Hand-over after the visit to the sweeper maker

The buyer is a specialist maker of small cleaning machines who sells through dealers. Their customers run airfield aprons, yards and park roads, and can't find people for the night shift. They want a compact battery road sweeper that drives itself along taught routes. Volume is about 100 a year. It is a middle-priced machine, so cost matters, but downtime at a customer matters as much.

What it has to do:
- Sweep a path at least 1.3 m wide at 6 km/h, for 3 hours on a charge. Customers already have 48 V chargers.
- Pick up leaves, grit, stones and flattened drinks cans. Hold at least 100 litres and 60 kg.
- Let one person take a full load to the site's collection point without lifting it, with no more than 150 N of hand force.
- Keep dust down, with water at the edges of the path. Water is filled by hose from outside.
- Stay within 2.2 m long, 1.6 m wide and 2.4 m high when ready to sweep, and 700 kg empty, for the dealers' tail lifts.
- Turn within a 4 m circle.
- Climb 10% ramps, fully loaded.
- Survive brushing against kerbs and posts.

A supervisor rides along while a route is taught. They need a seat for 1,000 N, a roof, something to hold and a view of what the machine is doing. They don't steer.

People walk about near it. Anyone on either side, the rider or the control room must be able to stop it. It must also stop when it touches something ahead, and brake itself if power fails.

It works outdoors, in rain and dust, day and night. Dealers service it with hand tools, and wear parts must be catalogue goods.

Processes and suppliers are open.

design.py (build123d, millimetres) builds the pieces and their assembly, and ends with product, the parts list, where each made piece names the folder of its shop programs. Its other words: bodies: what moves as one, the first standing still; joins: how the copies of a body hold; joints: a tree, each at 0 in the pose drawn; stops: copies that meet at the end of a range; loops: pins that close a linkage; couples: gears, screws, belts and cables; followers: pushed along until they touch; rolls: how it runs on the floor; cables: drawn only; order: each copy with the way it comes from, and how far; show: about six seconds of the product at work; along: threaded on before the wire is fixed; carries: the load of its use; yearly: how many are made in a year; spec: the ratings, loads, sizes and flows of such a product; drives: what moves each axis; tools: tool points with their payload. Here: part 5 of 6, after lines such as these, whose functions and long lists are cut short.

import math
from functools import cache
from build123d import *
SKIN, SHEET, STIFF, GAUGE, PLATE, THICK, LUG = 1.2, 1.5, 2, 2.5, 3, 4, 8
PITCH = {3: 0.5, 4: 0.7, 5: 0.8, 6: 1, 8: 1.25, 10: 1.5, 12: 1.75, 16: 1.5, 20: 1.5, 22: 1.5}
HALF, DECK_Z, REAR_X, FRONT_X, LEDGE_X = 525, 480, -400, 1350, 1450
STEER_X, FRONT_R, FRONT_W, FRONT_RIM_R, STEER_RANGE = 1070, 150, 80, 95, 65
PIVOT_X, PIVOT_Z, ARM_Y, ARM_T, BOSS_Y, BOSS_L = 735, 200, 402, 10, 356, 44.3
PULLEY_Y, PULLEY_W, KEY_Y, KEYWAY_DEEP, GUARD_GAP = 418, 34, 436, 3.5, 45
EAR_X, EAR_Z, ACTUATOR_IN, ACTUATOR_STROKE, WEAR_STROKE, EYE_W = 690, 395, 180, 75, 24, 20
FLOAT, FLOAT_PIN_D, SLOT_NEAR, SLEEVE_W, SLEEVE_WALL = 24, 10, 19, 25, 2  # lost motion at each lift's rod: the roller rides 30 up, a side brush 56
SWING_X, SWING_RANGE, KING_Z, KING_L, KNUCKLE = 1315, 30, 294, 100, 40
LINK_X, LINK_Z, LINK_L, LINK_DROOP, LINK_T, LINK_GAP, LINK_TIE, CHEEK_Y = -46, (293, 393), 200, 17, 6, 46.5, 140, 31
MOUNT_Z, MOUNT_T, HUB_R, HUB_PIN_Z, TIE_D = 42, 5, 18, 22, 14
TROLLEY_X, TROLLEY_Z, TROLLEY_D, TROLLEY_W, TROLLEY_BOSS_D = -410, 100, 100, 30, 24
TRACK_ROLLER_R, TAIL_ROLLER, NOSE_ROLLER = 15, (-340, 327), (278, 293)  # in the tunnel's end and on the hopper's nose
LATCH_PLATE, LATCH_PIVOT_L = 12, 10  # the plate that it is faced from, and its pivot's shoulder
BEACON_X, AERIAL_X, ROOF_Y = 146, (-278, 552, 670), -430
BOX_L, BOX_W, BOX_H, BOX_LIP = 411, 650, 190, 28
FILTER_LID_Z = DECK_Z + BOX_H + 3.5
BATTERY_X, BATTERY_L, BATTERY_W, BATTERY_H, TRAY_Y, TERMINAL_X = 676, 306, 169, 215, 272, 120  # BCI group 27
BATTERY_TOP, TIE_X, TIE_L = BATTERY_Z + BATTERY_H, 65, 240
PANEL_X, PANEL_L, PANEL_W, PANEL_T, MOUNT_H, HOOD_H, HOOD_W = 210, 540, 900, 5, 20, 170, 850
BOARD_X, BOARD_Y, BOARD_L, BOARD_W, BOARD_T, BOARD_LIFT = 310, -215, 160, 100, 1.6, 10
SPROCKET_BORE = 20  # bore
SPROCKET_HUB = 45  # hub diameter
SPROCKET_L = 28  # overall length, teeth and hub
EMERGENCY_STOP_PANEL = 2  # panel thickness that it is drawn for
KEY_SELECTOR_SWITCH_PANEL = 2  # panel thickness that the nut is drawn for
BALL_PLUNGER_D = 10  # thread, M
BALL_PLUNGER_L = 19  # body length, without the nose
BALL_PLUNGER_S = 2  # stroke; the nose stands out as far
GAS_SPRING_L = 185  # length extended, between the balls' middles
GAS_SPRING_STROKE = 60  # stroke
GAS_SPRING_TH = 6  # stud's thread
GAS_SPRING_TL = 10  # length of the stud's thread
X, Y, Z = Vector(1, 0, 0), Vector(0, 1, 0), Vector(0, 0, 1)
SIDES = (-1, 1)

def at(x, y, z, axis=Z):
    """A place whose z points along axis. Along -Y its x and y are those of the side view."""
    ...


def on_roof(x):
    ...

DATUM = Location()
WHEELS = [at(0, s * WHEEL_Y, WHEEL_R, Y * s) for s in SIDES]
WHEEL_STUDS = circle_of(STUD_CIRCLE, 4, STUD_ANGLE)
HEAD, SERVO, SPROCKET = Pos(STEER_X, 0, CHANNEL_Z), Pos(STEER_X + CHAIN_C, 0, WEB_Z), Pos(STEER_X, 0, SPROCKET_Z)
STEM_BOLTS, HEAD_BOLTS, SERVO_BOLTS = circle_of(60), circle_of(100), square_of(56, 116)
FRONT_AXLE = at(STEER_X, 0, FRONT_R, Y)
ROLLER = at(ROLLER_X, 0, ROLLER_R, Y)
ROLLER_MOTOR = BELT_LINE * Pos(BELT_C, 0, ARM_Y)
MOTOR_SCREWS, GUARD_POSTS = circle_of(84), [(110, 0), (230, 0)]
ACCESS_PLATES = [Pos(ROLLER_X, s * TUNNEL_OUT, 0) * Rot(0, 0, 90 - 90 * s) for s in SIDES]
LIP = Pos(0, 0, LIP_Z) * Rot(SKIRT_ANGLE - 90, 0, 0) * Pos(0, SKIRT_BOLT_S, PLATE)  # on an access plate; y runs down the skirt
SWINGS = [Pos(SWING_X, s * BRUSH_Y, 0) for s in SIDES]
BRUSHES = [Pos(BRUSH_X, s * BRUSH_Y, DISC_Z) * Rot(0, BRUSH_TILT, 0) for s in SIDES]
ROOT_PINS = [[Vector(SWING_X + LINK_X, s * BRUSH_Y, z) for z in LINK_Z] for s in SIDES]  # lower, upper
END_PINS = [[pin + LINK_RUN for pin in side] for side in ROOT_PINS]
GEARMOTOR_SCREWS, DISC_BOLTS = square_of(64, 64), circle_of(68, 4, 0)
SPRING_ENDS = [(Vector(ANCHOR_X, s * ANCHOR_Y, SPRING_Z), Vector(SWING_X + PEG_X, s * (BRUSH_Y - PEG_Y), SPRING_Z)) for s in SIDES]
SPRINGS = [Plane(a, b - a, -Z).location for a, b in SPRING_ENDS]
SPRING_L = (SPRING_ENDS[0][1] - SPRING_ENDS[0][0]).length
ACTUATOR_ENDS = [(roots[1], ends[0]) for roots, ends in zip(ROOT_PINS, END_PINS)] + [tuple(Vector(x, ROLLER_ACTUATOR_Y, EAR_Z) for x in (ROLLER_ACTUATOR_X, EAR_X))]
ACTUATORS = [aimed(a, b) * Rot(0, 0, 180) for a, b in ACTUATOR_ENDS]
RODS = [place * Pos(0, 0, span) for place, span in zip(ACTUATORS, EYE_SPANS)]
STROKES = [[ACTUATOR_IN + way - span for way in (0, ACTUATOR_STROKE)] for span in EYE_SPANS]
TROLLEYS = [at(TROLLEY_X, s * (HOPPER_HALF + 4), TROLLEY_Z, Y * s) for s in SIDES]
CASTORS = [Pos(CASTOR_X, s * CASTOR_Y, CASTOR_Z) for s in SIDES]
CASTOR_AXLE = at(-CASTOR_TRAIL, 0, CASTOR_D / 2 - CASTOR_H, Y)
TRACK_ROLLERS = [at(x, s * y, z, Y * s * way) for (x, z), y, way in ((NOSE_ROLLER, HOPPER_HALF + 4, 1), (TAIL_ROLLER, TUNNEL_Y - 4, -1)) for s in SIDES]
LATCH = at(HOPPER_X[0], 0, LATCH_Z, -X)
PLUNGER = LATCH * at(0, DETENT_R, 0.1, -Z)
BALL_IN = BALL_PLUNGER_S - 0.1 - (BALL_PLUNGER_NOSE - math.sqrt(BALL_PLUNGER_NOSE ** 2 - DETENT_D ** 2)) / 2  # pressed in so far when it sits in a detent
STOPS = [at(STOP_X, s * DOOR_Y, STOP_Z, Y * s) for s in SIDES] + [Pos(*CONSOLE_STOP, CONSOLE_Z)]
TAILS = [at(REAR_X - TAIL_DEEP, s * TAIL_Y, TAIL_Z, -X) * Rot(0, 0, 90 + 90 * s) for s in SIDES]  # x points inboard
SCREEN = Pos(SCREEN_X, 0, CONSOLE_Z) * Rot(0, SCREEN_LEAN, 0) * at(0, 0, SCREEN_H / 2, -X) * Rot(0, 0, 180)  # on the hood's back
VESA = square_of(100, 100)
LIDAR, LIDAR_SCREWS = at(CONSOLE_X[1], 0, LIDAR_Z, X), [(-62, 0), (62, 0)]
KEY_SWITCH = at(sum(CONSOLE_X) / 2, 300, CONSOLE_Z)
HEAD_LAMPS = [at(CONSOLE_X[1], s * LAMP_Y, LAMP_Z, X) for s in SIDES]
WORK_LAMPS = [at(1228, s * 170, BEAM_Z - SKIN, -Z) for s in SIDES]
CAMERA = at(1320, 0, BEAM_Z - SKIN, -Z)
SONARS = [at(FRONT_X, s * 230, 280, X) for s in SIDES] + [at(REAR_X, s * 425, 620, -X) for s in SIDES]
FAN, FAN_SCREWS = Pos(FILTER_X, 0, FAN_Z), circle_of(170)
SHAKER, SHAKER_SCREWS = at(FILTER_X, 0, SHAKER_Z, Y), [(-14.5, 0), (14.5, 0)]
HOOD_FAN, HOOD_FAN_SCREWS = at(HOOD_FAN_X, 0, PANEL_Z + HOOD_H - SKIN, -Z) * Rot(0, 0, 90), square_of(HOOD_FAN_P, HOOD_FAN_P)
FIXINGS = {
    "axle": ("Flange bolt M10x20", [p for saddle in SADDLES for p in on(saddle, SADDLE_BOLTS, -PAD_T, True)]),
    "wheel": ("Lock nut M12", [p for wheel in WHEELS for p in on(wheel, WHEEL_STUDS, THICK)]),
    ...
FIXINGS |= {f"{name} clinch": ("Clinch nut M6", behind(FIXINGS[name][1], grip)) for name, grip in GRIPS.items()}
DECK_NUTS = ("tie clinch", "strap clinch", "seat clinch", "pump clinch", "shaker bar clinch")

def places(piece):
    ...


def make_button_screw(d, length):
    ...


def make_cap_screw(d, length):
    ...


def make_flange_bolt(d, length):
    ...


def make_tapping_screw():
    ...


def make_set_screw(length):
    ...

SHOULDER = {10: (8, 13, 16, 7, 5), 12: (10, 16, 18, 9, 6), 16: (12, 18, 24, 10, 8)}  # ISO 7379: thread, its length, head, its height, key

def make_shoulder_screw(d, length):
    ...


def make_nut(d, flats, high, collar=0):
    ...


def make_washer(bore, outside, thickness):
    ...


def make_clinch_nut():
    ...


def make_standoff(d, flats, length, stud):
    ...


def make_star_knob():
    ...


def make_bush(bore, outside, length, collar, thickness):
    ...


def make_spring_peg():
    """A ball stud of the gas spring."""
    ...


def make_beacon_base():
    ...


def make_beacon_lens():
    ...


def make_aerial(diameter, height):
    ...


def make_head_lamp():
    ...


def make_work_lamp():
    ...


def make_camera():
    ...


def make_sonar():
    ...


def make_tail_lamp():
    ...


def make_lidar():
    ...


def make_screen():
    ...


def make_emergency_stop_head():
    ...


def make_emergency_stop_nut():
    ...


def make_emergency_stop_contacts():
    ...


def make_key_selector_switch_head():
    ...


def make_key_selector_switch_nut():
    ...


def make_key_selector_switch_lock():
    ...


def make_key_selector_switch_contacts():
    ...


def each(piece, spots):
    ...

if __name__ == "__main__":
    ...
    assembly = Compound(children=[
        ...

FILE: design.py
        *each(make_emergency_stop_head(), STOPS),  # Stop button head
        *each(make_emergency_stop_nut(), [stop * Pos(0, 0, EMERGENCY_STOP_PANEL - panel) for stop, panel in zip(STOPS, (STIFF, STIFF, SKIN))]),  # Stop button nut
        *each(make_emergency_stop_contacts(), STOPS),  # Stop button contacts
        KEY_SWITCH * make_key_selector_switch_head(),  # Key switch-1
        KEY_SWITCH * make_key_selector_switch_lock(),  # Key switch lock-1
        KEY_SWITCH * Pos(0, 0, KEY_SELECTOR_SWITCH_PANEL - SKIN) * make_key_selector_switch_nut(),  # Key switch nut-1
        KEY_SWITCH * make_key_selector_switch_contacts(),  # Key switch contacts-1
        SCREEN * make_screen(),  # Screen-1
        LIDAR * make_lidar(),  # Lidar-1
        CAMERA * make_camera(),  # Camera-1
        *each(make_sonar(), SONARS),  # Ultrasonic sensor
        *each(make_head_lamp(), HEAD_LAMPS),  # Head lamp
        *each(make_work_lamp(), WORK_LAMPS),  # Work lamp
        *each(make_tail_lamp(), TAILS),  # Tail lamp
        on_roof(BEACON_X) * make_beacon_base(),  # Beacon base-1
        on_roof(BEACON_X) * make_beacon_lens(),  # Beacon lens-1
        on_roof(AERIAL_X[0]) * make_aerial(28, 165),  # Data antenna-1
        on_roof(AERIAL_X[1]) * make_aerial(24, 72),  # Satellite antenna-1
        on_roof(AERIAL_X[2]) * make_aerial(20, 212),  # Radio antenna-1

        *each(make_button_screw(4, 8), places("Button screw M4x8")),  # Button screw M4x8
        *each(make_button_screw(4, 16), places("Button screw M4x16")),  # Button screw M4x16
        *each(make_button_screw(6, 10), places("Button screw M6x10")),  # Button screw M6x10
        *each(make_button_screw(6, 16), places("Button screw M6x16")),  # Button screw M6x16
        *each(make_button_screw(6, 20), places("Button screw M6x20")),  # Button screw M6x20
        *each(make_button_screw(3, 6), places("Board screw")),  # Board screw
        *each(make_cap_screw(6, 90), places("Cap screw M6x90")),  # Cap screw M6x90
        *each(make_cap_screw(8, 16), places("Cap screw M8x16")),  # Cap screw M8x16
        *each(make_cap_screw(8, 30), places("Cap screw M8x30")),  # Cap screw M8x30
        *each(make_cap_screw(10, 25), places("Cap screw M10x25")),  # Cap screw M10x25
        *each(make_flange_bolt(6, 12), places("Flange bolt M6x12")),  # Flange bolt M6x12
        *each(make_flange_bolt(8, 16), places("Flange bolt M8x16")),  # Flange bolt M8x16
        *each(make_flange_bolt(8, 20), places("Flange bolt M8x20")),  # Flange bolt M8x20
        *each(make_flange_bolt(10, 20), places("Flange bolt M10x20")),  # Flange bolt M10x20
        *each(make_tapping_screw(), places("Tapping screw")),  # Tapping screw
        *each(make_set_screw(6), places("Set screw M6x6")),  # Set screw M6x6
        *each(make_set_screw(10), places("Set screw M6x10")),  # Set screw M6x10
        *each(make_spring_peg(), places("Spring peg")),  # Spring peg
        *each(make_shoulder_screw(10, LATCH_PIVOT_L), places("Latch pivot")),  # Latch pivot
        *each(make_shoulder_screw(10, EYE_W), places("Shoulder screw 10x20")),  # Shoulder screw 10x20
        *each(make_shoulder_screw(10, SLEEVE_W), places("Shoulder screw 10x25")),  # Shoulder screw 10x25
        *each(make_shoulder_screw(10, 2 * (CHEEK_Y + THICK)), places("Link pin")),  # Link pin
        *each(make_shoulder_screw(12, TROLLEY_W), places("Trolley axle")),  # Trolley axle
        *each(make_shoulder_screw(16, KING_L), places("Kingpin")),  # Kingpin
        *each(make_nut(4, 7, 3.2, 1.8), places("Lock nut M4")),  # Lock nut M4
        *each(make_nut(6, 10, 5.2, 1.8), places("Lock nut M6")),  # Lock nut M6
        *each(make_nut(8, 13, 6.8, 2.4), places("Lock nut M8")),  # Lock nut M8
        *each(make_nut(10, 16, 8.4, 3), places("Lock nut M10")),  # Lock nut M10
        *each(make_nut(12, 18, 10.8, 3.6), places("Lock nut M12")),  # Lock nut M12
        *each(make_nut(20, 30, 10), places("Stem nut")),  # Stem nut
        *each(make_nut(16, 24, 8), places("Stud nut")),  # Stud nut
        *each(make_clinch_nut(), places("Clinch nut M6")),  # Clinch nut M6
        *each(make_washer(6.4, 10, FILTER_LID_Z - DECK_Z - BOX_H), places("Lid spacer")),  # Lid spacer
        *each(make_washer(6.4, 12, 1.6), places("Washer M6")),  # Washer M6
        *each(make_washer(10.5, 20, 2), places("Washer M10")),  # Washer M10
        *each(make_washer(13, 24, 2.5), places("Washer M12")),  # Washer M12
        *each(make_washer(8.4, 24, 2), places("Large washer M8")),  # Large washer M8
        *each(make_standoff(6, 10, GUARD_GAP, 8), places("Guard post")),  # Guard post
        *each(make_standoff(3, 5.5, BOARD_LIFT, 5), places("Board post")),  # Board post
        *each(make_star_knob(), places("Star knob")),  # Star knob
        *each(make_bush(10, 12, 7, 18, 1), places("Link bush")),  # Link bush
        *each(make_bush(16, 18, 17, 24, 1), places("Knuckle bush")),  # Knuckle bush
        *each(make_bush(20, 23, 16.5, 30, 1.5), places("Pivot bush")),  # Pivot bush
    ])


# ---------------------------------------------------------------- the product

def made(material, finish, *names):
    return {name: {"folder": name.lower().replace(" ", "_"), "material": material, "finish": finish} for name in names}


def bought(what, material, finish, grams, *threads):
    return {"bought": what, "material": material, "finish": finish, "grams": grams, **({"threads": list(threads)} if threads else {})}


def thread(male, d, start, end, spot=(0, 0), place=DATUM):
    ends = [list((place * Pos(*spot, z)).position) for z in (start, end)]
    return {"male": male, "d": d, "pitch": PITCH[d], "from": ends[0], "to": ends[1]}


def tapped(d, start, end, spots):
    return [thread(False, d, start, end, spot) for spot in spots]


def on_stud(what, finish, grams):
    return bought(what, "PC", finish, grams, thread(True, 16, 0, -14))


def shoulder_screw(d, length, grams):
    size, reach = SHOULDER[d][:2]
    return bought(f"shoulder screw {d} x {length}, M{size}, ISO 7379, 12.9, zinc flake coated", "alloy steel 12.9", "zinc steel", grams, thread(True, size, 0, -reach))


def flange_bolt(d, length, grams):
    return bought(f"hex flange bolt M{d} x {length}, class 8.8, zinc plated, DIN 6921", "steel, class 8.8", "zinc steel", grams, thread(True, d, 0, -length))


def bush(sizes, grams):
    return bought(f"flanged plain bush {sizes}, plastic", "filled pa6 with solid lubricant", "dark grey plastic", grams)


def some(piece, *numbers):
    return [f"{piece}-{n}" for n in numbers]


def named(fixing, part=1, parts=1):
    """The copies of a set of fasteners, or of one of its equal parts."""
    piece, spots = FIXINGS[fixing]
    first = sum(len(FIXINGS[name][1]) for name in list(FIXINGS)[:list(FIXINGS).index(fixing)] if FIXINGS[name][0] == piece)
    count = len(spots) // parts
    return some(piece, *range(first + (part - 1) * count + 1, first + part * count + 1))


def put(copies, *moves):
    """A step of the order; moves lead from the place outward."""
    step = {"put": [copies] if isinstance(copies, str) else copies}
    if len(moves) == 1:
        return {**step, "from": list(moves[0].normalized()), "travel": moves[0].length}
    return {**step, "path": [list(move) for move in moves]} if moves else step


def out(place):
    return place.z_axis.direction


def fit(fixing, part=1, parts=1, travel=35, further=()):
    """Steps that put fasteners in along their own axes."""
    ways = {}
    for copy, place in zip(named(fixing), FIXINGS[fixing][1]):
        if copy in named(fixing, part, parts):
            ways.setdefault(tuple(round(v, 5) + 0 for v in out(place)), []).append(copy)
    return [put(copies, Vector(way) * travel, *further) for way, copies in ways.items()]


def group(name, *steps):
    return {"group": name, "steps": list(steps)}


def join(how, piece, *others):
    return [[other, piece, how] for other in others]


def hinge(name, base, place, **more):
    return {"name": name, "type": "hinge", "on": base, "moves": name, "at": list(place.position), "axis": list(out(place)), **more}


def slide(name, base, place, **more):
    return {**hinge(name, base, place, **more), "type": "slide"}


def across(point):
    return at(*point, Y)


GREY, BLACK, WHITE, ORANGE, ZINC = "#3b4044 paint", "#141516 paint", "#e4e7ea paint", "#d9701e paint", "zinc steel"
TRANSAXLE = "transaxle with brushless motor 48 V 1.2 kW, gearbox 32:1 with differential, spring brake and encoder"
REAR_WHEEL, FRONT_WHEEL, TROLLEY = "solid tyre 4.00-8 on a steel rim, 4 x 110", "solid tyre 300 x 80 on a steel rim, for 6204 bearings", "castor wheel 100 x 30, plain bore 12"
SERVO_UNIT = "servo gear motor 48 V 400 W with CAN driver and encoder, planetary gearbox 16:1, 19 N m"
ROLLER_DRIVE, BRUSH_DRIVE = "brushless motor 48 V 750 W 3000 rpm, shaft 14, IP65", "gear motor 24 V 90 W, gearbox 30:1, 90 rpm, 8 N m, with thermal cut-out, IP65"
LIFT = "electric linear actuator 24 V, 1000 N, 10 mm/s, stroke 75, pins 180 apart, self-locking, with potentiometer, IP65"
BLOWER, VIBRATOR = "centrifugal fan with brushless motor 48 V 300 W, 900 m3/h in free air", "brushed DC motor 42 x 70 on ball bearings, shaft 8, 24 V 35 W 3000 rpm"
TAPER, FLANGE_UNIT = "taper roller bearing 30206, 30 x 62 x 17.25", "oval flanged bearing unit UCFL204, shaft 20, bolts 90 apart"
ROLLER_BRUSH, DISC_BRUSH = "roller brush 300 x 700, polypropylene", "disc brush 270 x 520, polypropylene"
STOP, BEACON = "emergency stop button 22 mm, 40 mm head, twist release, 2 NC", "LED beacon with sounder 24 V 10 W, IP65"
KEY = "panel key switch 22 mm, 2 positions, maintained, 1 NO"
CASTOR, TRACK_ROLLER = "swivel castor 75 x 25, polyurethane, 60 kg, stem M10 x 16", "sealed ball track roller 30 x 12, stud M10 x 14 with hexagon socket, 2300 N static"
BALL_PLUNGER = "ball plunger M10 x 19, slot, stainless, 20 to 40 N"
GAS_SPRING = "gas spring 6/15, stroke 60, length 185, 100 N, ball sockets, for any position (grease chamber), extension damped to 0.1 m/s"
AXIAL_FAN = "axial fan 120 x 120 x 38, 24 V 7 W, 185 m3/h"

PIECES = {
    **made("mild steel S235", GREY, "Chassis rail", "Cross tube", "Deck", "Side plate", "Front plate", "Axle saddle", "Hopper angle", "Steering channel", "Channel rib", "Steering stop", "Spring anchor", "Kingpin lug",
           "Swing stop", "Nozzle tab", "Front deck", "Floor tab", "Floor plate", "Latch boss", "Trolley boss", "Handle rib", "Hopper runner", "Castor bracket"),
    **made("mild steel S235", BLACK, "Ledge", "Right tunnel plate", "Left tunnel plate", "Mouth plate", "Roller hood", "Pivot boss", "Actuator post", "Fork crown", "Fork leg", "Idler arm", "Drive arm", "Arm clamp",
           "Access plate", "Skirt strip", "Flap strip", "Knuckle", "Swing channel", "Spring lever", "Link bar", "Link tie", "Carrier plate", "Carrier cheek", "Hopper handle", "Grab rail",
           "Sill", "Front post", "Rear post", "Top rail", "Header", "Knee", "Canopy beam", "Canopy rib", "Door tab", "Battery clamp", "Axle gusset", "Hopper track", "Hopper guide"),
    **made("mild steel S235", ZINC, "Sensor bracket", "Hopper latch", "Shaker bar", "Shaker bracket", "Eccentric", "Float sleeve"),
    **made("mild steel S235", WHITE, "Shelf bearer"),
    **made("steel DC01", GREY, "Hopper floor", "Hopper back", "Hopper side", "Filter box wall", "Filter box end", "Battery tray"),
    **made("steel DC01", BLACK, "Belt guard", "Right louvre", "Left louvre", "Tank strap"),
    **made("steel DC01", ORANGE, "Side wall"),
    **made("steel DC01", WHITE, "Rear wall", "Bulkhead", "Shelf", "Canopy cheek", "Roof", "Roof bow", "Tail lamp housing", "Right seat side", "Left seat side", "Seat front",
           "Console shell", "Console back", "Console foot", "Console rib", "Console cover", "Cover cap", "Screen hood"),
    **made("steel C45", ZINC, "Steering stem", "Front axle"),
    **made("stainless steel 303", "stainless steel", "Pivot shaft", "Roller shaft"),
    **made("stainless steel 304", "stainless steel", "Filler pipe"),
    **made("free-cutting steel 11SMnPb30", ZINC, "Axle spacer", "Head cap", "Pulley spacer"),
    **made("aluminium 6061-T6", "aluminium", "Steering head", "Brush hub", "Magnet holder"),
    **made("aluminium 6061-T6", WHITE, "Seat rib"),
    **made("aluminium 5052-H32", "aluminium", "Control plate", "Control hood", "Filter lid"),
    **made("aluminium 5052-H32", ORANGE, "Right door", "Left door"),
    **made("aluminium 5052-H32", WHITE, "Rear door", "Seat lid"),
    **made("aluminium 5052-H32", "#23231f paint", "Canopy liner"),
    **made("acetal (POM)", "black plastic", "Roller hub", "Eye spacer"),
    **made("HDPE", "white plastic", "Water tank"),
    **made("rubber EPDM", "black rubber", "Floor mat", "Left cable seal", "Centre cable seal"),
    **made("foam", "black rubber", "Louvre mat", "Vent mat"),
    **made("FR4", "green plastic", "Actuator board"),
    **made("mild steel S235", GREY, "Floor bearer"),
    "Transaxle": bought(TRANSAXLE, "aluminium and steel", "aluminium", 13000),
    "Traction motor": bought(TRANSAXLE, "steel", BLACK, 8500),
    "Traction brake": bought(TRANSAXLE, "steel", ZINC, 1800),
    "Half shaft": bought(TRANSAXLE, "steel", ZINC, 3500, *[thread(True, 12, 2, 22, spot) for spot in WHEEL_STUDS]),
    "Rear rim": bought(REAR_WHEEL, "steel", BLACK, 3000),
    "Rear tyre": bought(REAR_WHEEL, "rubber", "black rubber", 10000),
    "Front rim": bought(FRONT_WHEEL, "steel", BLACK, 3400),
    "Front tyre": bought(FRONT_WHEEL, "rubber", "black rubber", 3400),
    "Trolley wheel": bought(TROLLEY, "PA6", "#c4c9cc plastic", 90),
    "Trolley tyre": bought(TROLLEY, "polyurethane", "#1d2f42 plastic", 110),
    "Castor stem": bought(CASTOR, "steel", ZINC, 60, thread(True, 10, 0, 16)),
    "Castor fork": bought(CASTOR, "steel", ZINC, 170),
    "Castor wheel": bought(CASTOR, "polyurethane", "#1d2f42 plastic", 110),
    "Track roller stud": bought(TRACK_ROLLER, "bearing steel 100Cr6", "bright steel", 33, thread(True, 10, 0, -14)),
    "Track roller": bought(TRACK_ROLLER, "bearing steel 100Cr6", "bright steel", 45),
    "Latch plunger": bought(BALL_PLUNGER, "stainless steel 303", "stainless steel", 8.89, thread(True, BALL_PLUNGER_D, -BALL_PLUNGER_L, 0)),
    "Latch plunger ball": bought(BALL_PLUNGER, "hardened stainless steel 420", "stainless steel", 0.883),
    "Wheel bearing inner ring": {"bought": "BEARING 6204 2RS"},
    "Wheel bearing outer ring": {"bought": "BEARING 6204 2RS"},
    "Head bearing outer ring": bought(TAPER, "bearing steel 100Cr6", "bright steel", 85),
    "Head bearing inner ring": bought(TAPER, "bearing steel 100Cr6", "bright steel", 145),
    "Head seal": bought("rotary shaft seal 40 x 62 x 7, type AS, nbr", "rubber", "black rubber", 27.1),
    "Sensor magnet": bought("NdFeB magnet 6 x 3, magnetised across its diameter", "NdFeB", "chrome", 0.64),
    "Angle sensor": bought("absolute magnetic angle sensor 12 V, 14 bit, CAN, IP67", "PA6", "black plastic", 40),
    "Fork sprocket": bought("plate sprocket 08B-1, 45 teeth, bore 40, 4 holes on 60", "steel C45", ZINC, 1300),
    "Steering sprocket": bought("sprocket 08B-1, 15 teeth, bore 20, keyway 6", "steel C45", ZINC, 341, *[thread(False, 6, SPROCKET_HUB / 2, SPROCKET_BORE / 2, place=at(0, 0, SPROCKET_L / 2, way)) for way in (X, Y)]),
    "Steering chain": bought("roller chain 08B-1, simplex, 62 pitches", "steel", "grey steel", 550),
    "Steering motor": bought(SERVO_UNIT, "aluminium and steel", BLACK, 4400, *tapped(8, 0, 14, SERVO_BOLTS)),
    "Steering motor shaft": bought(SERVO_UNIT, "steel", "bright steel", 220),
    "Roller bearing housing": bought(FLANGE_UNIT, "cast iron", BLACK, 300),
    "Roller bearing outer ring": bought(FLANGE_UNIT, "bearing steel 100Cr6 with rubber seals", "bright steel", 88),
    "Roller bearing inner ring": bought(FLANGE_UNIT, "bearing steel 100Cr6", "bright steel", 72),
    "Roller core": bought(ROLLER_BRUSH, "PP", "black plastic", 1600),
    "Roller bristles": bought(ROLLER_BRUSH, "PP", "#c9c46a plastic", 2400),
    "Drive pin": bought("slotted spring pin ISO 8752 8 x 90, heavy duty", "spring steel", ZINC, 23),
    "Hub pin": bought("slotted spring pin ISO 8752 5 x 36, heavy duty", "spring steel", ZINC, 3.5),
    "Float pin": bought("slotted spring pin ISO 8752 10 x 26, heavy duty", "spring steel", ZINC, 10),
    "Pulley key": bought("parallel key DIN6885 A 6 x 6 x 28, steel C45", "steel C45", "bright steel", 7.5),
    "Roller pulley": bought("timing pulley HTD 5M, 80 teeth, 15 mm belt, bore 20, keyway", "aluminium", "aluminium", 740, thread(False, 6, 22.5, 12.8, place=at(0, 0, 28, X))),
    "Motor pulley": bought("timing pulley HTD 5M, 20 teeth, 15 mm belt, bore 14, keyway", "steel", ZINC, 130, thread(False, 6, 15, 9.3, place=at(0, 0, 28, X))),
    "Roller belt": bought("timing belt round-tooth 5 mm, 15 wide, endless, 900 long, 180 teeth", "rubber CR", "black rubber", 55),
    "Roller motor": bought(ROLLER_DRIVE, "aluminium and steel", BLACK, 4300, *tapped(6, 0, -12, MOTOR_SCREWS)),
    "Roller motor shaft": bought(ROLLER_DRIVE, "steel", "bright steel", 100),
    "Lift actuator": bought(LIFT, "aluminium and zinc", "aluminium", 750),
    "Lift actuator rod": bought(LIFT, "stainless steel", "chrome", 250),
    "Swing spring": bought(GAS_SPRING, "mild steel S235", BLACK, 53),
    "Swing spring rod": bought(GAS_SPRING, "steel C35", "chrome", 27),
    "Brush motor": bought(BRUSH_DRIVE, "aluminium and steel", BLACK, 2900, *tapped(6, 0, 14, GEARMOTOR_SCREWS)),
    "Brush motor shaft": bought(BRUSH_DRIVE, "steel", "bright steel", 100),
    "Brush disc": bought(DISC_BRUSH, "PP", "#74787a plastic", 750),
    "Brush bristles": bought(DISC_BRUSH, "PP", "#1c2224 plastic", 1100),
    "Filter": bought("pleated polyester panel filter 580 x 401 x 80, 3.5 m2, with gasket", "polyester", "#e8dfb8 plastic", 2600),
    "Fan housing": bought(BLOWER, "aluminium", BLACK, 4600, *tapped(6, 0, 9, FAN_SCREWS)),
    "Fan impeller": bought(BLOWER, "aluminium", "aluminium", 600),
    "Shaker motor": bought(VIBRATOR, "steel", ZINC, 340, *tapped(4, 0, 7, SHAKER_SCREWS)),
    "Shaker motor shaft": bought(VIBRATOR, "steel", "bright steel", 20),
    "Tank cap": bought("vented push-in tank cap 37", "rubber EPDM", "blue plastic", 50),
    "Tank grommet": bought("open grommet for a 50 mm hole, bore 40, groove 4", "rubber EPDM", "black rubber", 12),
    "Door grommet": bought("open grommet for a 50 mm hole, bore 42, groove 2", "rubber EPDM", "black rubber", 9),
    "Level switch": bought("side-entry float switch with a push-in seal for a 16 mm hole", "PP and rubber", "white plastic", 20),
    "Tank outlet": bought("push-in tank fitting 16 with hose barb 8", "rubber EPDM", "black plastic", 6),
    "Water pump": bought("diaphragm pump 24 V 30 W, 1 l/min, 5 bar, with strainer and bypass valve", "PP and steel", "black plastic", 700),
    "Nozzle": bought("mist nozzle M10, 0.12 l/min, with anti-drip valve, two push-in ports for 8 mm hose and a plug", "brass", "brass", 60, thread(True, 10, 0, -10)),
    "Battery": bought("sealed lead battery 12 V 100 Ah, BCI group 27", "lead and ABS", "#4a4d52 plastic", 30000, *tapped(8, BATTERY_H + 8, BATTERY_H - 6, [(s * TERMINAL_X, 0) for s in SIDES])),
    "Cable lug": bought("tubular cable lug 25 mm2, M8", "copper", "copper", 15),
    "Tie rod": bought("double-end stud M6 x 240, zinc plated", "steel, class 8.8", ZINC, 50, thread(True, 6, 0, -20), thread(True, 6, 15 - TIE_L, -TIE_L)),
    "Terminal boot": bought("push-on battery terminal cover for an M8 bolt", "rubber EPDM", "red rubber", 12),
    "Main fuse": bought("fuse 80 V 125 A in a covered holder", "PA6", "black plastic", 150),
    "Charging fuse": bought("fuse 80 V 40 A in a covered holder", "PA6", "black plastic", 150),
    "Main switch": bought("battery main switch 48 V 200 A", "PA6", "black plastic", 250),
    "Charging socket": bought("charging socket 48 V 50 A with spring lid and interlock contact", "PC", "dark grey plastic", 90),
    "Rubber mount": bought("rubber buffer mount 25 x 20 M6, stud 12 mm and tapped hole", "steel and rubber", "black rubber", 25, thread(True, 6, 0, -12), thread(False, 6, MOUNT_H, MOUNT_H - 6)),
    "Traction controller": bought("brushless traction controller 48 V 80 A with brake output, CAN", "aluminium", "aluminium", 1700),
    "Brushless driver": bought("brushless motor driver 48 V 30 A with current limit, CAN", "aluminium", BLACK, 600),
    "Contactor": bought("DC contactor 48 V 150 A, coil 24 V, with fused outlets on both studs and an insulated minus bar", "PA6", "black plastic", 500),
    "Converter 24 V": bought("isolated DC converter 48 V to 24 V 600 W", "aluminium", "aluminium", 1300),
    "Control converter": bought("isolated DC converter 48 V to 24 V 150 W with remote-on input", "aluminium", "aluminium", 500),
    "Converter 12 V": bought("isolated DC converter 48 V to 12 V 150 W with remote-on input", "aluminium", "aluminium", 500),
    "Safety relay": bought("two-channel safety relay 24 V with contact edge input", "PA6", "yellow plastic", 250),
    "Computer": bought("fanless vehicle computer 12 V 45 W, CAN, Ethernet and watchdog contact", "aluminium", "dark grey paint", 2100),
    "Position receiver": bought("RTK satellite receiver with six-axis inertial unit 12 V 4 W", "aluminium", "blue paint", 300),
    "Radio router": bought("mobile router with network switch and remote stop receiver 12 V 8 W", "aluminium", BLACK, 350),
    "Hood fan frame": bought(AXIAL_FAN, "pbt, glass-filled", "black plastic", 180),
    "Hood fan rotor": bought(AXIAL_FAN, "pbt, glass-filled, on a steel ring magnet", "dark grey plastic", 124),
    "Junction box": bought("sealed junction box with keyed sockets, IP67", "PA6", "grey plastic", 220),
    "Stop button": bought(STOP, "PA6", "black plastic", 14, thread(True, 22, -13, -0.5)),
    "Stop button nut": bought(STOP, "PA6", "grey plastic", 4, thread(False, 22, -8, -2)),
    "Stop button contacts": bought(STOP, "PA6", "grey plastic", 28),
    "Stop button head": bought(STOP, "PA6", "red plastic", 14),
    "Key switch": bought(KEY, "PA6", "black plastic", 12, thread(True, 22, -2, -16)),
    "Key switch lock": bought(KEY, "zinc alloy", "chrome", 24),
    "Key switch nut": bought(KEY, "PA6", "grey plastic", 2.5, thread(False, 22, -2, -7)),
    "Key switch contacts": bought(KEY, "PA6", "grey plastic", 20),
    "Screen": bought("touch screen 15 inch 12 V 15 W, IP65, VESA 100, with a fixed lead and M12 plug", "aluminium and glass", "black plastic", 3000, *tapped(4, SKIN, 10, VESA)),
    "Lidar": bought("solid-state lidar 12 V 10 W, Ethernet, IP67", "aluminium", BLACK, 600),
    "Contact edge": bought("self-adhesive safety contact edge 23 x 18, 1050 long", "rubber EPDM", "black rubber", 350),
    "Door seal": bought("self-adhesive EPDM foam strip 10 x 4, 3.75 m", "foam", "black rubber", 20),
    "Mouth gasket": bought("self-adhesive EPDM foam strip 20 x 8, 0.9 m", "foam", "black rubber", 18),
    "Hopper wiper": bought("self-adhesive EPDM foam strip 30 x 10, 0.67 m", "foam", "black rubber", 26),
    "Lid gasket": bought("self-adhesive EPDM foam strip 25 x 5, 2.3 m", "foam", "black rubber", 35),
    "Outlet seal": bought("self-adhesive EPDM foam strip 10 x 10, 0.54 m", "foam", "black rubber", 7),
    "Filter pad": bought("self-adhesive EPDM foam strip 25 x 5, 0.12 m", "foam", "black rubber", 2),
    "Side skirt": bought("natural rubber strip 100 x 5, 0.52 m", "rubber NR", "#b5323f plastic", 308),
    "Flap": bought("natural rubber strip 120 x 5, 0.72 m", "rubber NR", "black rubber", 515),
    "Front flap": bought("natural rubber strip 120 x 1.5, 0.72 m", "rubber NR", "black rubber", 148),
    "Hole plug": bought("hole plug 25 mm, domed head 30, panel 0.8 to 3.2", "pa66", "black plastic", 1.75),
    "Small grommet": bought("open grommet for a 20 mm hole, bore 8, groove 2.5", "rubber EPDM", "black rubber", 3),
    "Panel grommet": bought("open grommet for a 20 mm hole, bore 12, groove 1.2", "rubber EPDM", "black rubber", 3),
    "Large grommet": bought("open grommet for a 30 mm hole, bore 18, groove 4", "rubber EPDM", "black rubber", 5),
    "Tail lamp": bought("LED tail lamp 24 V 4 W, IP67", "PC", "#7d1a1c plastic", 220),
    "Camera": on_stud("Ethernet camera 12 V 3 W, IP67", "black plastic", 130),
    "Ultrasonic sensor": on_stud("ultrasonic sensor 12 V, CAN, IP67", "black plastic", 15),
    "Head lamp": on_stud("LED head lamp 24 V 10 W, IP67", "#f0d8c8 plastic", 180),
    "Work lamp": on_stud("LED work lamp 24 V 9 W, IP67", "black plastic", 220),
    "Beacon base": on_stud(BEACON, "black plastic", 300),
    "Beacon lens": bought(BEACON, "PC", "#ff9a12 plastic", 150),
    "Data antenna": on_stud("mobile and WLAN antenna 165 long", "black plastic", 110),
    "Satellite antenna": on_stud("helical satellite antenna 72 long", "black plastic", 50),
    "Radio antenna": on_stud("glass fibre radio antenna 212 long", "light grey plastic", 100),
    **{f"Button screw {size}": {"bought": f"ISO7380 {size}"} for size in ("M4x8", "M4x16", "M6x10", "M6x16", "M6x20")},
    **{f"Cap screw {size}": {"bought": f"ISO4762 {size}"} for size in ("M6x90", "M8x16", "M8x30", "M10x25")},
    **{f"Set screw {size}": {"bought": f"ISO4026 {size}"} for size in ("M6x6", "M6x10")},
    **{f"Lock nut M{d}": {"bought": f"ISO10511 M{d}"} for d in (4, 6, 8, 10, 12)},
    **{f"Flange bolt M{d}x{length}": flange_bolt(d, length, grams) for d, length, grams in ((6, 12, 7), (8, 16, 15), (8, 20, 16), (10, 20, 27))},
    "Board screw": {"bought": "ISO7380 M3x6"},
    "Tapping screw": {"bought": "TAPPING 4.2x9.5", "finish": "blackened steel"},
    "Spring peg": bought(GAS_SPRING, "steel", ZINC, 6, thread(True, GAS_SPRING_TH, 0, -GAS_SPRING_TL)),
    "Latch pivot": shoulder_screw(10, LATCH_PIVOT_L, 20),
    "Shoulder screw 10x20": shoulder_screw(10, EYE_W, 27),
    "Shoulder screw 10x25": shoulder_screw(10, SLEEVE_W, 30),
    "Link pin": shoulder_screw(10, 2 * (CHEEK_Y + THICK), 57),
    "Trolley axle": shoulder_screw(12, TROLLEY_W, 52),
    "Kingpin": shoulder_screw(16, KING_L, 205),
    "Stem nut": {"bought": "ISO4035 M20x1.5"},
    "Stud nut": {"bought": "ISO4035 M16x1.5"},
    "Clinch nut M6": {"bought": "CLINCH M6"},
    **{f"Washer M{d}": {"bought": f"ISO7089 M{d}"} for d in (6, 10, 12)},
    "Lid spacer": bought("round spacer 6.4 x 10 x 3.5", "aluminium", "aluminium", 0.5),
    "Large washer M8": bought("large washer ISO7093 M8, 24 x 2, zinc steel", "steel", ZINC, 6),
    "Guard post": bought(f"hexagon standoff M6 x {GUARD_GAP}, male and female", "steel", ZINC, 26, thread(True, 6, 0, -8), thread(False, 6, GUARD_GAP, GUARD_GAP - 12)),
    "Board post": bought("hexagon standoff M3 x 10, male and female", "steel", ZINC, 2, thread(True, 3, 0, -5), thread(False, 3, BOARD_LIFT, BOARD_LIFT - 6)),
    "Star knob": bought("star knob 32, M6x16 stud, DIN 6336", "pa6 with a steel stud", "black plastic", 16, thread(True, 6, 0, -16)),
    "Link bush": bush("10 x 12 x 7, flange 18", 0.6),
    "Knuckle bush": bush("16 x 18 x 17, flange 24", 1.6),
    "Pivot bush": bush("20 x 23 x 16.5, flange 30", 3),
}

BODIES = {
    "frame": [],
    "steering": ["Fork crown-1", *some("Fork leg", 1, 2), "Steering stem-1", *some("Head bearing inner ring", 1, 2), "Head cap-1", "Magnet holder-1", "Sensor magnet-1", "Fork sprocket-1", "Front axle-1",
                 *some("Axle spacer", 1, 2), *some("Wheel bearing inner ring", 1, 2), *named("front axle"), *named("stem"), *named("stem nut")],
    "front wheel": ["Front rim-1", "Front tyre-1", *some("Wheel bearing outer ring", 1, 2)],
    "steering rotor": ["Steering motor shaft-1", "Steering sprocket-1", *named("pinion")],
    "roller lift": ["Pivot shaft-1", "Idler arm-1", "Drive arm-1", *some("Roller bearing housing", 1, 2), *some("Roller bearing outer ring", 1, 2), "Roller motor-1", "Roller belt-1", "Belt guard-1", *some("Arm clamp", 1, 2), *named("bearing"), *named("bearing washer"),
                    *named("arm"), *named("motor washer"), *named("roller motor"), *named("guard post"), *named("guard"), *named("roller ear")],
    "roller": ["Roller shaft-1", "Roller core-1", "Roller bristles-1", *some("Roller hub", 1, 2), "Drive pin-1", *some("Roller bearing inner ring", 1, 2), "Pulley spacer-1", "Pulley key-1", "Roller pulley-1",
               *named("roller washer"), *named("roller end"), *named("big pulley")],
    "roller rotor": ["Roller motor shaft-1", "Motor pulley-1", *named("small pulley")],
    "roller actuator": ["Lift actuator-3"],
    "roller rod": ["Lift actuator rod-3", "Float pin-3"],
    "roller float": ["Float sleeve-3"],
    "fan": ["Fan impeller-1"],
    "hood fan": ["Hood fan rotor-1"],
    "shaker": ["Shaker motor shaft-1", "Eccentric-1", *named("eccentric")],
    "latch": ["Hopper latch-1", "Latch plunger-1"],
    "latch ball": ["Latch plunger ball-1"],
    "key": ["Key switch lock-1"],
    "hopper": ["Hopper floor-1", "Hopper back-1", *some("Hopper side", 1, 2), *some("Hopper angle", 1, 2, 3, 4), "Hopper handle-1", *some("Handle rib", 1, 2), *some("Trolley boss", 1, 2, 3, 4), *named("trolley"),
               *some("Hopper runner", 1, 2), *some("Track roller stud", 1, 2), *some("Castor bracket", 1, 2), *some("Castor stem", 1, 2), *named("castor")],
}

JOINTS = [
    hinge("steering", "frame", HEAD, range=[-STEER_RANGE, STEER_RANGE]),
    hinge("front wheel", "steering", FRONT_AXLE),
    hinge("steering rotor", "frame", SERVO),
    hinge("roller lift", "frame", across((PIVOT_X, 0, PIVOT_Z)), range=[-5, 14], after={"roller float": 0}),  # 0: new bristles touch the road; below it they press, and wear is taken up
    hinge("roller", "roller lift", ROLLER),
    hinge("roller rotor", "roller lift", ROLLER_MOTOR),
    hinge("roller actuator", "frame", across(ACTUATOR_ENDS[2][0])),
    slide("roller rod", "roller actuator", ACTUATORS[2], range=STROKES[2]),
    slide("roller float", "roller rod", RODS[2], range=[0, FLOAT], holds_by="load"),
    hinge("fan", "frame", FAN),
    hinge("hood fan", "frame", HOOD_FAN),
    hinge("shaker", "frame", SHAKER),
    hinge("latch", "frame", LATCH, holds_by=["Latch plunger ball-1", "Latch boss-1"]),
    slide("latch ball", "latch", PLUNGER, range=[BALL_IN - BALL_PLUNGER_S, BALL_IN]),
    hinge("key", "frame", KEY_SWITCH, range=[-90, 0]),
    slide("hopper", "frame", at(0, 0, TAIL_ROLLER[1], -X), range=[0, 600], comes_out=True, after={"latch": 180}),  # on its way out it also sinks 50 along its runners
]
LOOPS = [{"between": ["roller float", "roller lift"], "at": list(ACTUATOR_ENDS[2][1]), "axis": list(Y)}]
STOPS_AT = [{"joint": "hopper", "at": 0, "between": ["Hopper floor-1", "Mouth gasket-1"]}]

# Three wheels tip at about 0.36 g. The computer reads the steering angle and holds turns to 0.15 g: 7 km/h up to 20 degrees, 4.5 km/h at 45, 3 km/h at full lock.
DRIVES = [
    {"joint": "steering", "by": ["Steering motor-1", "Steering motor shaft-1"], "rated": 55, "peak": 115, "speed": 60},
    {"joint": "roller", "by": ["Roller motor-1", "Roller motor shaft-1"], "rated": 9, "peak": 15, "speed": 4500},
    {"joint": "roller lift", "by": ["Lift actuator-3", "Lift actuator rod-3"], "rated": 190, "peak": 190, "speed": 2.8, "brake": True},
    {"joint": "fan", "by": ["Fan housing-1", "Fan impeller-1"], "rated": 0.95, "peak": 1.3, "speed": 18000},
    {"joint": "shaker", "by": ["Shaker motor-1", "Shaker motor shaft-1"], "rated": 0.1, "peak": 0.3, "speed": 18000},
]

JOINS = [
    *join("weld", "Deck-1", *some("Chassis rail", 1, 2), *some("Cross tube", 1, 2, 3, 4), *some("Filter box wall", 1, 2), *some("Filter box end", 1, 2), *some("Battery tray", 1, 2)),
    *join("weld", "Front plate-1", *some("Chassis rail", 1, 2), *some("Side plate", 1, 2), "Ledge-1", "Steering channel-1", *some("Kingpin lug", 1, 2, 3, 4), *some("Swing stop", 1, 2), *some("Nozzle tab", 1, 2)),
    *join("weld", "Steering channel-1", *some("Cross tube", 4, 5), *some("Channel rib", 1, 2), *some("Steering stop", 1, 2), "Spring anchor-1"),
    *join("weld", "Channel rib-2", *some("Steering stop", 1, 2)),
    *join("weld", "Front deck-1", *some("Chassis rail", 1, 2), "Cross tube-5", "Steering channel-1"),
    *join("weld", "Mouth plate-1", "Roller hood-1"),
    *join("weld", "Left tunnel plate-1", "Actuator post-1"),
    *join("weld", "Cross tube-1", "Latch boss-1"),
    *join("weld", "Fork crown-1", *some("Fork leg", 1, 2)),
    *join("weld", "Hopper back-1", "Hopper floor-1", "Hopper handle-1", *some("Handle rib", 1, 2)),
    *join("weld", "Hopper floor-1", *some("Hopper angle", 3, 4), *some("Handle rib", 1, 2), *some("Castor bracket", 1, 2)),
    *join("weld", "Shaker bar-1", "Shaker bracket-1"),
    *join("weld", "Rear wall-1", *some("Rear post", 1, 2), *some("Door tab", 9, 10, 11, 12), *some("Tail lamp housing", 1, 2)),
    *join("weld", "Roof-1", "Rear wall-1", *some("Roof bow", 1, 2, 3, 4)),
    *join("weld", "Shelf-1", "Shelf bearer-1"),
    *join("weld", "Seat lid-1", *some("Seat rib", 1, 2)),
    *join("weld", "Seat front-1", "Right seat side-1", "Left seat side-1"),
    *join("weld", "Console back-1", "Console shell-1", *some("Console foot", 1, 2), *some("Console rib", 1, 2, 3, 4), "Grab rail-1", "Screen hood-1"),
    *join("weld", "Console shell-1", *some("Console foot", 1, 2), *some("Console rib", 1, 2, 3, 4)),
    *join("weld", "Console cover-1", "Cover cap-1"),
    *join("press", "Steering head-1", *some("Head bearing outer ring", 1, 2), "Head seal-1"),
    *join("press", "Steering stem-1", "Head bearing inner ring-1"),
    *join("press", "Front rim-1", *some("Wheel bearing outer ring", 1, 2)),
    *join("press", "Roller shaft-1", "Drive pin-1"),
    *join("press", "Deck-1", *[nut for name in DECK_NUTS for nut in named(name)]),
    *join("press", "Steering channel-1", *named("sensor foot clinch")),
    *join("press", "Mouth plate-1", *named("flap clinch")),
    *join("press", "Roller hood-1", *named("front flap clinch")),
    *join("press", "Console back-1", *named("cover nut")),
    *[[f"Float pin-{n}", f"Lift actuator rod-{n}", "press"] for n in (1, 2, 3)],
    *join("press", "Filler pipe-1", "Tank cap-1", "Tank grommet-1"),
    *[[f"Terminal boot-{n}", bolt, "press"] for n, bolt in enumerate(named("terminal"), 1)],
    *join("snap", "Water tank-1", "Tank outlet-1", "Level switch-1"),
    *join("snap", "Bulkhead-1", *some("Hole plug", 1, 2)),
    *join("glue", "Magnet holder-1", "Steering stem-1", "Sensor magnet-1"),
    *join("glue", "Floor plate-1", "Floor mat-1"),
    *join("glue", "Ledge-1", "Contact edge-1"),
    *join("glue", "Mouth plate-1", "Mouth gasket-1"),
    *join("glue", "Cross tube-1", "Hopper wiper-1"),
    *join("glue", "Filter lid-1", "Lid gasket-1", *named("lid spacer")),
    *join("glue", "Rear door-1", "Outlet seal-1", "Door seal-3"),
    *join("glue", "Deck-1", "Left cable seal-1", "Centre cable seal-1"),
    *join("glue", "Shelf-1", "Left cable seal-2", "Centre cable seal-2"),
    *join("glue", "Control plate-1", "Left cable seal-3", "Centre cable seal-3"),
    *join("glue", "Bulkhead-1", "Centre cable seal-4", *some("Vent mat", 1, 2)),
]

# Both sides alike
for n, (s, side) in enumerate(zip(SIDES, ("right", "left")), 1):
    roots, ends, tunnel = ROOT_PINS[n - 1], END_PINS[n - 1], f"{side.title()} tunnel plate-1"
    bushes = named("link bush", n, 2)
    BODIES |= {
        f"{side} wheel": [f"Half shaft-{n}", f"Rear rim-{n}", f"Rear tyre-{n}", *named("wheel", n, 2)],
        f"{side} swing": [f"Knuckle-{n}", f"Swing channel-{n}", f"Spring lever-{n}", *named("knuckle bush", n, 2), *named("spring peg", 2 * n, 4), *named("link pin", 2 * n - 1, 4),
                          *named("link nut", 2 * n - 1, 4), *some("Eye spacer", 2 * n - 1, 2 * n)],
        f"{side} spring": [f"Swing spring-{n}"],
        f"{side} spring rod": [f"Swing spring rod-{n}"],
        f"{side} lift": [*some("Link bar", 4 * n - 3, 4 * n - 2), f"Link tie-{2 * n - 1}", *bushes[0:2], *bushes[4:6]],
        f"{side} upper link": [*some("Link bar", 4 * n - 1, 4 * n), f"Link tie-{2 * n}", *bushes[2:4], *bushes[6:8]],
        f"{side} carrier": [f"Carrier plate-{n}", *some("Carrier cheek", 2 * n - 1, 2 * n), f"Brush motor-{n}", *named("gearmotor", n, 2), *named("link pin", 2 * n, 4), *named("link nut", 2 * n, 4)],
        f"{side} brush": [f"Brush motor shaft-{n}", f"Brush hub-{n}", f"Hub pin-{n}", f"Brush disc-{n}", f"Brush bristles-{n}", *named("disc", n, 2)],
        f"{side} actuator": [f"Lift actuator-{n}"],
        f"{side} rod": [f"Lift actuator rod-{n}", f"Float pin-{n}"],
        f"{side} float": [f"Float sleeve-{n}"],
        f"{side} hopper wheel": [f"Trolley wheel-{n}", f"Trolley tyre-{n}"],
        f"{side} nose roller": [f"Track roller-{n}"],
        f"{side} tail roller": [f"Track roller-{n + 2}"],
        f"{side} castor": [f"Castor fork-{n}"],
        f"{side} castor wheel": [f"Castor wheel-{n}"],
    }
    JOINTS += [
        hinge(f"{side} wheel", "frame", across(WHEELS[n - 1].position)),
        hinge(f"{side} swing", "frame", SWINGS[n - 1] * at(0, 0, KING_Z + KING_L / 2, Z * s), range=[0, SWING_RANGE]),
        hinge(f"{side} spring", "frame", SPRINGS[n - 1]),
        slide(f"{side} spring rod", f"{side} spring", SPRINGS[n - 1] * at(SPRING_L, 0, 0, X), range=[GAS_SPRING_L - way - SPRING_L for way in (GAS_SPRING_STROKE, 0)]),
        hinge(f"{side} lift", f"{side} swing", across(roots[0]), range=[-8, LINK_DROOP], after={f"{side} float": 0}),
        hinge(f"{side} upper link", f"{side} swing", across(roots[1])),
        hinge(f"{side} carrier", f"{side} lift", across(ends[0])),
        hinge(f"{side} brush", f"{side} carrier", BRUSHES[n - 1] * at(0, 0, MOUNT_Z, Z * -s)),
        hinge(f"{side} actuator", f"{side} swing", across(roots[1])),
        slide(f"{side} rod", f"{side} actuator", ACTUATORS[n - 1], range=STROKES[n - 1]),
        slide(f"{side} float", f"{side} rod", RODS[n - 1], range=[-FLOAT, 0], holds_by="load"),
        hinge(f"{side} hopper wheel", "hopper", TROLLEYS[n - 1]),
        hinge(f"{side} nose roller", "hopper", TRACK_ROLLERS[n - 1]),
        hinge(f"{side} tail roller", "frame", TRACK_ROLLERS[n + 1]),
        hinge(f"{side} castor", "hopper", CASTORS[n - 1]),
        hinge(f"{side} castor wheel", f"{side} castor", CASTORS[n - 1] * CASTOR_AXLE),
    ]
    LOOPS += [{"between": [f"{side} upper link", f"{side} carrier"], "at": list(ends[1]), "axis": list(Y)}, {"between": [f"{side} float", f"{side} carrier"], "at": list(ends[0]), "axis": list(Y)}]
    LOOPS += [{"between": [f"{side} spring rod", f"{side} swing"], "at": list(SPRING_ENDS[n - 1][1]), "axis": list(Z)}]
    STOPS_AT += [{"joint": f"{side} swing", "at": 0, "between": [f"Knuckle-{n}", f"Swing stop-{n}"]}, {"joint": f"{side} swing", "at": SWING_RANGE, "between": [f"Spring lever-{n}", "Front plate-1"]}]
    DRIVES += [
        {"joint": f"{side} wheel", "by": ["Transaxle-1", f"Half shaft-{n}"], "rated": 54, "peak": 150, "speed": 560, "brake": True},
        {"joint": f"{side} lift", "by": [f"Lift actuator-{n}", f"Lift actuator rod-{n}"], "rated": 70, "peak": 70, "speed": 6, "brake": True},
        {"joint": f"{side} brush", "by": [f"Brush motor-{n}", f"Brush motor shaft-{n}"], "rated": 8, "peak": 12, "speed": 540},
    ]
    JOINS += [
        *join("weld", f"Chassis rail-{n}", *some("Cross tube", 1, 2, 3, 4, 5), f"Side plate-{n}", *some("Floor tab", 2 * n - 1, 2 * n)),
        *join("weld", f"Floor bearer-{n}", *some("Cross tube", 4, 5)),
        *join("weld", tunnel, *some("Cross tube", 1, 2, 3, 4), "Deck-1", "Mouth plate-1", "Roller hood-1", f"Axle saddle-{n}", f"Hopper track-{n}", f"Hopper guide-{n}", f"Trolley boss-{n + 4}", f"Pivot boss-{n}"),
        *[seam for gusset in some("Axle gusset", 2 * n - 1, 2 * n) for seam in join("weld", gusset, tunnel, f"Axle saddle-{n}", f"Chassis rail-{n}", "Deck-1")],
        *join("weld", f"Filter box end-{n}", *some("Filter box wall", 1, 2)),
        *join("weld", f"Knuckle-{n}", f"Swing channel-{n}", f"Spring lever-{n}"),
        *join("weld", f"Link tie-{2 * n - 1}", *some("Link bar", 4 * n - 3, 4 * n - 2)),
        *join("weld", f"Link tie-{2 * n}", *some("Link bar", 4 * n - 1, 4 * n)),
        *join("weld", f"Carrier plate-{n}", *some("Carrier cheek", 2 * n - 1, 2 * n)),
        *join("weld", f"Hopper side-{n}", "Hopper floor-1", "Hopper back-1", *some("Hopper angle", n, 3, 4), f"Hopper runner-{n}", *some("Trolley boss", n, n + 2)),
        *join("weld", f"Front post-{n}", f"Sill-{n}", f"Top rail-{n}", "Header-1", f"Knee-{n}", "Shelf-1", "Bulkhead-1"),
        *join("weld", f"Rear post-{n}", f"Sill-{n}", f"Top rail-{n}", "Shelf-1"),
        *join("weld", f"Canopy beam-{n}", f"Knee-{n}", *some("Canopy rib", 1, 2)),
        *join("weld", f"Side wall-{n}", f"Sill-{n}", f"Rear post-{n}", f"Top rail-{n}", *some("Door tab", *range(4 * n - 3, 4 * n + 1))),
        *join("weld", f"Canopy cheek-{n}", f"Top rail-{n}", f"Canopy beam-{n}", "Roof-1", *some("Roof bow", 1, 2, 3, 4)),
        *join("weld", ("Idler arm-1", "Drive arm-1")[n - 1], f"Arm clamp-{n}"),
        *join("weld", f"Swing stop-{n}", *some("Kingpin lug", 2 * n - 1, 2 * n)),
        *join("clamp", "Pivot shaft-1", f"Arm clamp-{n}"),
        *join("press", tunnel, *named("access clinch", n, 2)),
        *join("press", f"Access plate-{n}", *named("skirt clinch", n, 2)),
        *join("press", f"Pivot boss-{n}", *named("pivot bush", n, 2)),
        *join("press", f"Knuckle-{n}", *named("knuckle bush", n, 2)),
        *[[copy, f"Link bar-{4 * n - 3 + k % 4}", "press"] for k, copy in enumerate(bushes)],
        *join("press", f"Hub pin-{n}", f"Brush motor shaft-{n}", f"Brush hub-{n}"),
        *join("press", f"Filter box wall-{n}", *named("lid nut", n, 2)),
        *join("glue", f"Filter box wall-{n}", f"Filter pad-{n}"),
        *join("press", f"{side.title()} seat side-1", *named("seat nut", n, 2)),
        *join("glue", f"{side.title()} door-1", f"Door seal-{n}", f"Louvre mat-{n}"),
    ]


def both(piece, travel, first=1):
    """A right and a left copy, each from its own side; a negative travel: from between them."""
    return [put(f"{piece}-{first + k}", Y * (s * travel)) for k, s in enumerate(SIDES)]


def tunnel_side(n, s, name):
    return [group(name, put(f"{name} plate-1"), *fit("access clinch", n, 2), put(f"Axle saddle-{n}", Z * -170), put(some("Axle gusset", 2 * n - 1, 2 * n), Y * s * 60),
                  put([f"Hopper track-{n}", f"Hopper guide-{n}", f"Trolley boss-{n + 4}"], Y * -s * 50), put(f"Pivot boss-{n}", Y * s * 130)), put(f"@{name}", Z * -60)]


def track_roller(n):
    return put([f"Track roller stud-{n}", f"Track roller-{n}"], out(TRACK_ROLLERS[n - 1]) * 40)


def lift(n):
    return group(f"lift {n}", put([f"Lift actuator-{n}", f"Lift actuator rod-{n}"]), put(f"Float sleeve-{n}", out(RODS[n - 1]) * 60), put(f"Float pin-{n}", Y * 50))


def roller_bearing(n, s):
    return [put([f"Roller bearing {part}-{n}" for part in ("housing", "outer ring", "inner ring")], Y * -s * 40), *fit("bearing washer", n, 2), *fit("bearing", n, 2)]


def brush_arm(n):
    axis = out(BRUSHES[n - 1])
    bushes = named("link bush", n, 2)
    links = [group(f"link {2 * n - 1 + k}", put(f"Link tie-{2 * n - 1 + k}"), *both("Link bar", 20, 4 * n - 3 + 2 * k), put(bushes[2 * k::4], Y * -20), put(bushes[2 * k + 1::4], Y * 20)) for k in (0, 1)]
    carrier = group(f"carrier {n}", put(f"Carrier plate-{n}"), put(some("Carrier cheek", 2 * n - 1, 2 * n), axis * 30), put([f"Brush motor-{n}", f"Brush motor shaft-{n}"], axis * 200),
                    *fit("gearmotor", n, 2), put(f"Brush hub-{n}", axis * -50), put(f"Hub pin-{n}", Y * 80))
    return [group(f"brush arm {n}", put(f"Knuckle-{n}"), put(f"Swing channel-{n}", X * -30), put(f"Spring lever-{n}", Y * -SIDES[n - 1] * 40), *fit("knuckle bush", n, 2),
                  *links, put(f"@link {2 * n - 1}", X * -60), lift(n), put(f"@lift {n}", Z * 220), put(f"@link {2 * n}", Z * 120),
                  carrier, put(f"@carrier {n}", X * -100), put(some("Eye spacer", 2 * n - 1, 2 * n), X * 10, Z * 80),
                  *fit("link pin", n, 2, 100), *fit("link nut", n, 2)),
            put(f"@brush arm {n}", X * -45, Z * -400), *fit("kingpin", n, 2, 300), *fit("kingpin washer", n, 2, 30, [Y * -SIDES[n - 1] * 150, X * -80, Z * -450]),
            *fit("kingpin nut", n, 2, 22, [Y * -SIDES[n - 1] * 150, X * -80, Z * -450])]


ORDER = [
    # chassis
    put("Chassis rail-1"), put(some("Cross tube", 1, 2, 3, 4, 5), Y * 30), put("Chassis rail-2", Y * 30), put(some("Floor tab", 1, 2, 3, 4) + some("Floor bearer", 1, 2), Z * 30),
    *tunnel_side(1, -1, "Right tunnel"), *tunnel_side(2, 1, "Left tunnel"), put("Actuator post-1", Y * 200),
    group("hood", put("Roller hood-1"), *fit("front flap clinch")), put("@hood", Z * -400), group("mouth", put("Mouth plate-1"), *fit("flap clinch")), put("@mouth", Z * -400), put("Latch boss-1", X * -30),
    group("channel", put("Steering channel-1"), *fit("sensor foot clinch"), put(some("Channel rib", 1, 2), Z * -30), put(some("Steering stop", 1, 2), Z * -80)), put("@channel", Z * -400), put("Spring anchor-1", Z * -300),
    group("nose", put("Front plate-1"), put(some("Swing stop", 1, 2), X * -30), put(some("Kingpin lug", 1, 2, 3, 4), X * -30), put(some("Nozzle tab", 1, 2), X * -60), put("Ledge-1", X * 30)),
    put("@nose", X * 100), group("deck", put("Deck-1"), *[step for name in DECK_NUTS for step in fit(name)]), put("@deck", Z * 30), put("Front deck-1", Z * 30), *both("Side plate", 30), put(some("Battery tray", 1, 2), Z * 30),
    group("filter box", put("Filter box end-1"), put("Filter box wall-1", X * -30), put("Filter box wall-2", X * 30), put("Filter box end-2", Y * 30), *fit("lid nut", travel=200)), put("@filter box", Z * 50),
    put("Flap-1", Z * -100), put("Flap strip-1", Z * -150), put("Front flap-1", Z * -100), put("Flap strip-2", Z * -150), *fit("flap"), *fit("front flap"), track_roller(3), track_roller(4),
    put("Mouth gasket-1", X * -12, Z * -450), put("Hopper wiper-1", Z * -450), put(["Left cable seal-1", "Centre cable seal-1"], Z * 250), put("Contact edge-1", X * 30),
    put("Small grommet-2", Z * 30), put("Small grommet-3", X * 30), put(some("Large grommet", 1, 2), Y * 30),
    put(some("Nozzle", 1, 2), Z * 20, X * -60, Z * -250), put(some("Ultrasonic sensor", 1, 2), X * 150), *fit("sonar nut", 1, 2),
    # steering
    group("fork", put("Fork crown-1"), put(some("Fork leg", 1, 2), Z * -30), put("Steering stem-1", Z * 30), put("Fork sprocket-1", Z * 130), *fit("stem", travel=140),
          put("Head seal-1", Z * 100), put("Head bearing inner ring-1", Z * 100),
          group("head", put("Steering head-1"), put("Head bearing outer ring-1", Z * -40), put("Head bearing outer ring-2", Z * 40)), put("@head", Z * 100),
          put("Head bearing inner ring-2", Z * 60), put("Head cap-1", Z * 40), *fit("stem nut", 1, 2), *fit("stem nut", 2, 2), put("Magnet holder-1", Z * 20), put("Sensor magnet-1", Z * 20),
          group("wheel", put(["Front rim-1", "Front tyre-1"]), put(["Wheel bearing inner ring-1", "Wheel bearing outer ring-1"], Y * -30), put("Front axle-1", Y * 110),
                put(["Wheel bearing inner ring-2", "Wheel bearing outer ring-2"], Y * 40), *both("Axle spacer", 20)), put("@wheel", Z * -200), *fit("front axle")),
    put("@fork", Z * -450), *fit("head", travel=120), put("Sensor bracket-1", Z * 120), *fit("sensor foot"), put("Angle sensor-1", Z * 50), *fit("sensor"), put("Junction box-1", Z * 120), *fit("junction"),
    put(["Steering motor-1", "Steering motor shaft-1"], Z * 170), *fit("servo"), put("Steering sprocket-1", Z * -370), *fit("pinion"), {"put": ["Steering chain-1"], "in_place": "opened"},
    # roller
    group("brush roller", put("Roller shaft-1"), put("Roller hub-2", Y * 150), put("Drive pin-1", Z * 120), put(["Roller core-1", "Roller bristles-1"], Y * -800), put("Roller hub-1", Y * -100)),
    put("@brush roller", Y * -1000), *[step for n, s in enumerate(SIDES, 1) for step in (group(f"access {n}", put(f"Access plate-{n}"), *fit("skirt clinch", n, 2)), put(f"@access {n}", Y * s * 100))],
    *fit("access"), *fit("pivot bush"), put("Pivot shaft-1", Y * -950),
    *[step for n, plate in enumerate(ACCESS_PLATES, 1) for step in (put(f"Side skirt-{n}", out(plate * LIP) * 20), put(f"Skirt strip-{n}", out(plate * LIP) * 20))], *fit("skirt"),
    group("idler", put("Idler arm-1"), put("Arm clamp-1", Y * -20), *roller_bearing(1, -1)), put("@idler", Y * -170),
    group("roller drive", put("Drive arm-1"), put("Arm clamp-2", Y * 20), *roller_bearing(2, 1), lift(3), put("@lift 3", Y * -60), *fit("roller ear", travel=50), *fit("guard post")),
    put("@roller drive", Y * 86, Z * -450), *fit("arm"), *fit("roller washer"), *fit("roller end"), *fit("roller lift", travel=50),
    put(["Roller motor-1", "Roller motor shaft-1"], Y * -95, X * 45, Z * -450), *fit("motor washer", travel=60), *fit("roller motor", travel=60),
    put("Pulley spacer-1", Y * 140), put("Pulley key-1", Z * 10, Y * 120), put("Roller pulley-1", Y * 120), put("Motor pulley-1", Y * 120), *fit("big pulley"), *fit("small pulley"),
    {"put": ["Roller belt-1"], "in_place": "wound"},  # it is endless, and goes over the pulleys with the motor slid back
    put("Belt guard-1", Y * 50, Z * -400), *fit("guard"),
    # air and water
    put(some("Filter pad", 1, 2), Z * 220), put("Filter-1", Z * 220),
    group("filter shaker", put("Shaker bar-1"), put("Shaker bracket-1", Z * 30), put(["Shaker motor-1", "Shaker motor shaft-1"], Y * 400), *fit("shaker"), put("Eccentric-1", Y * -350), *fit("eccentric")),
    put("@filter shaker", Z * 150), *fit("shaker bar", travel=220),
    group("blower", put("Filter lid-1"), put(named("lid spacer"), Z * -20), put("Lid gasket-1", Z * -20), put("Small grommet-1", Z * 20), put(["Fan housing-1", "Fan impeller-1"], Z * 30), *fit("fan")),
    put("@blower", Z * 50), *fit("lid"),
    group("tank", put("Water tank-1"), put("Tank grommet-1", Z * 30), put("Tank outlet-1", Y * -30), put("Level switch-1", Y * 80)), put("@tank", Z * 420), put(some("Tank strap", 1, 2), Z * 420), *fit("strap"),
    put("Water pump-1", Z * 420), *fit("pump"),
    # cabinet
    group("cabinet", put("Shelf-1"), put("Shelf bearer-1", Z * -60), *both("Front post", 30), *both("Rear post", 30), put(some("Sill", 1, 2), Z * -30), put("Header-1", Z * 60), *both("Top rail", 60), put(some("Knee", 1, 2), Z * 40),
          put(some("Canopy beam", 1, 2), Z * 30), put(some("Canopy rib", 1, 2), Z * 60), put("Bulkhead-1", X * 900),
          *[step for n, s in enumerate(SIDES, 1) for step in (group(f"wall {n}", put(f"Side wall-{n}"), put(some("Door tab", *range(4 * n - 3, 4 * n + 1)), Y * -s * 20)), put(f"@wall {n}", Y * s * 30))],
          group("back", put("Rear wall-1"), put(some("Door tab", 9, 10, 11, 12), X * 40), put(some("Tail lamp housing", 1, 2), X * -20)), put("@back", X * -50),
          *both("Canopy cheek", 20), group("roof", put("Roof-1"), put(some("Roof bow", 1, 2, 3, 4), Z * -200)), put("@roof", X * -4, Z * 200)),
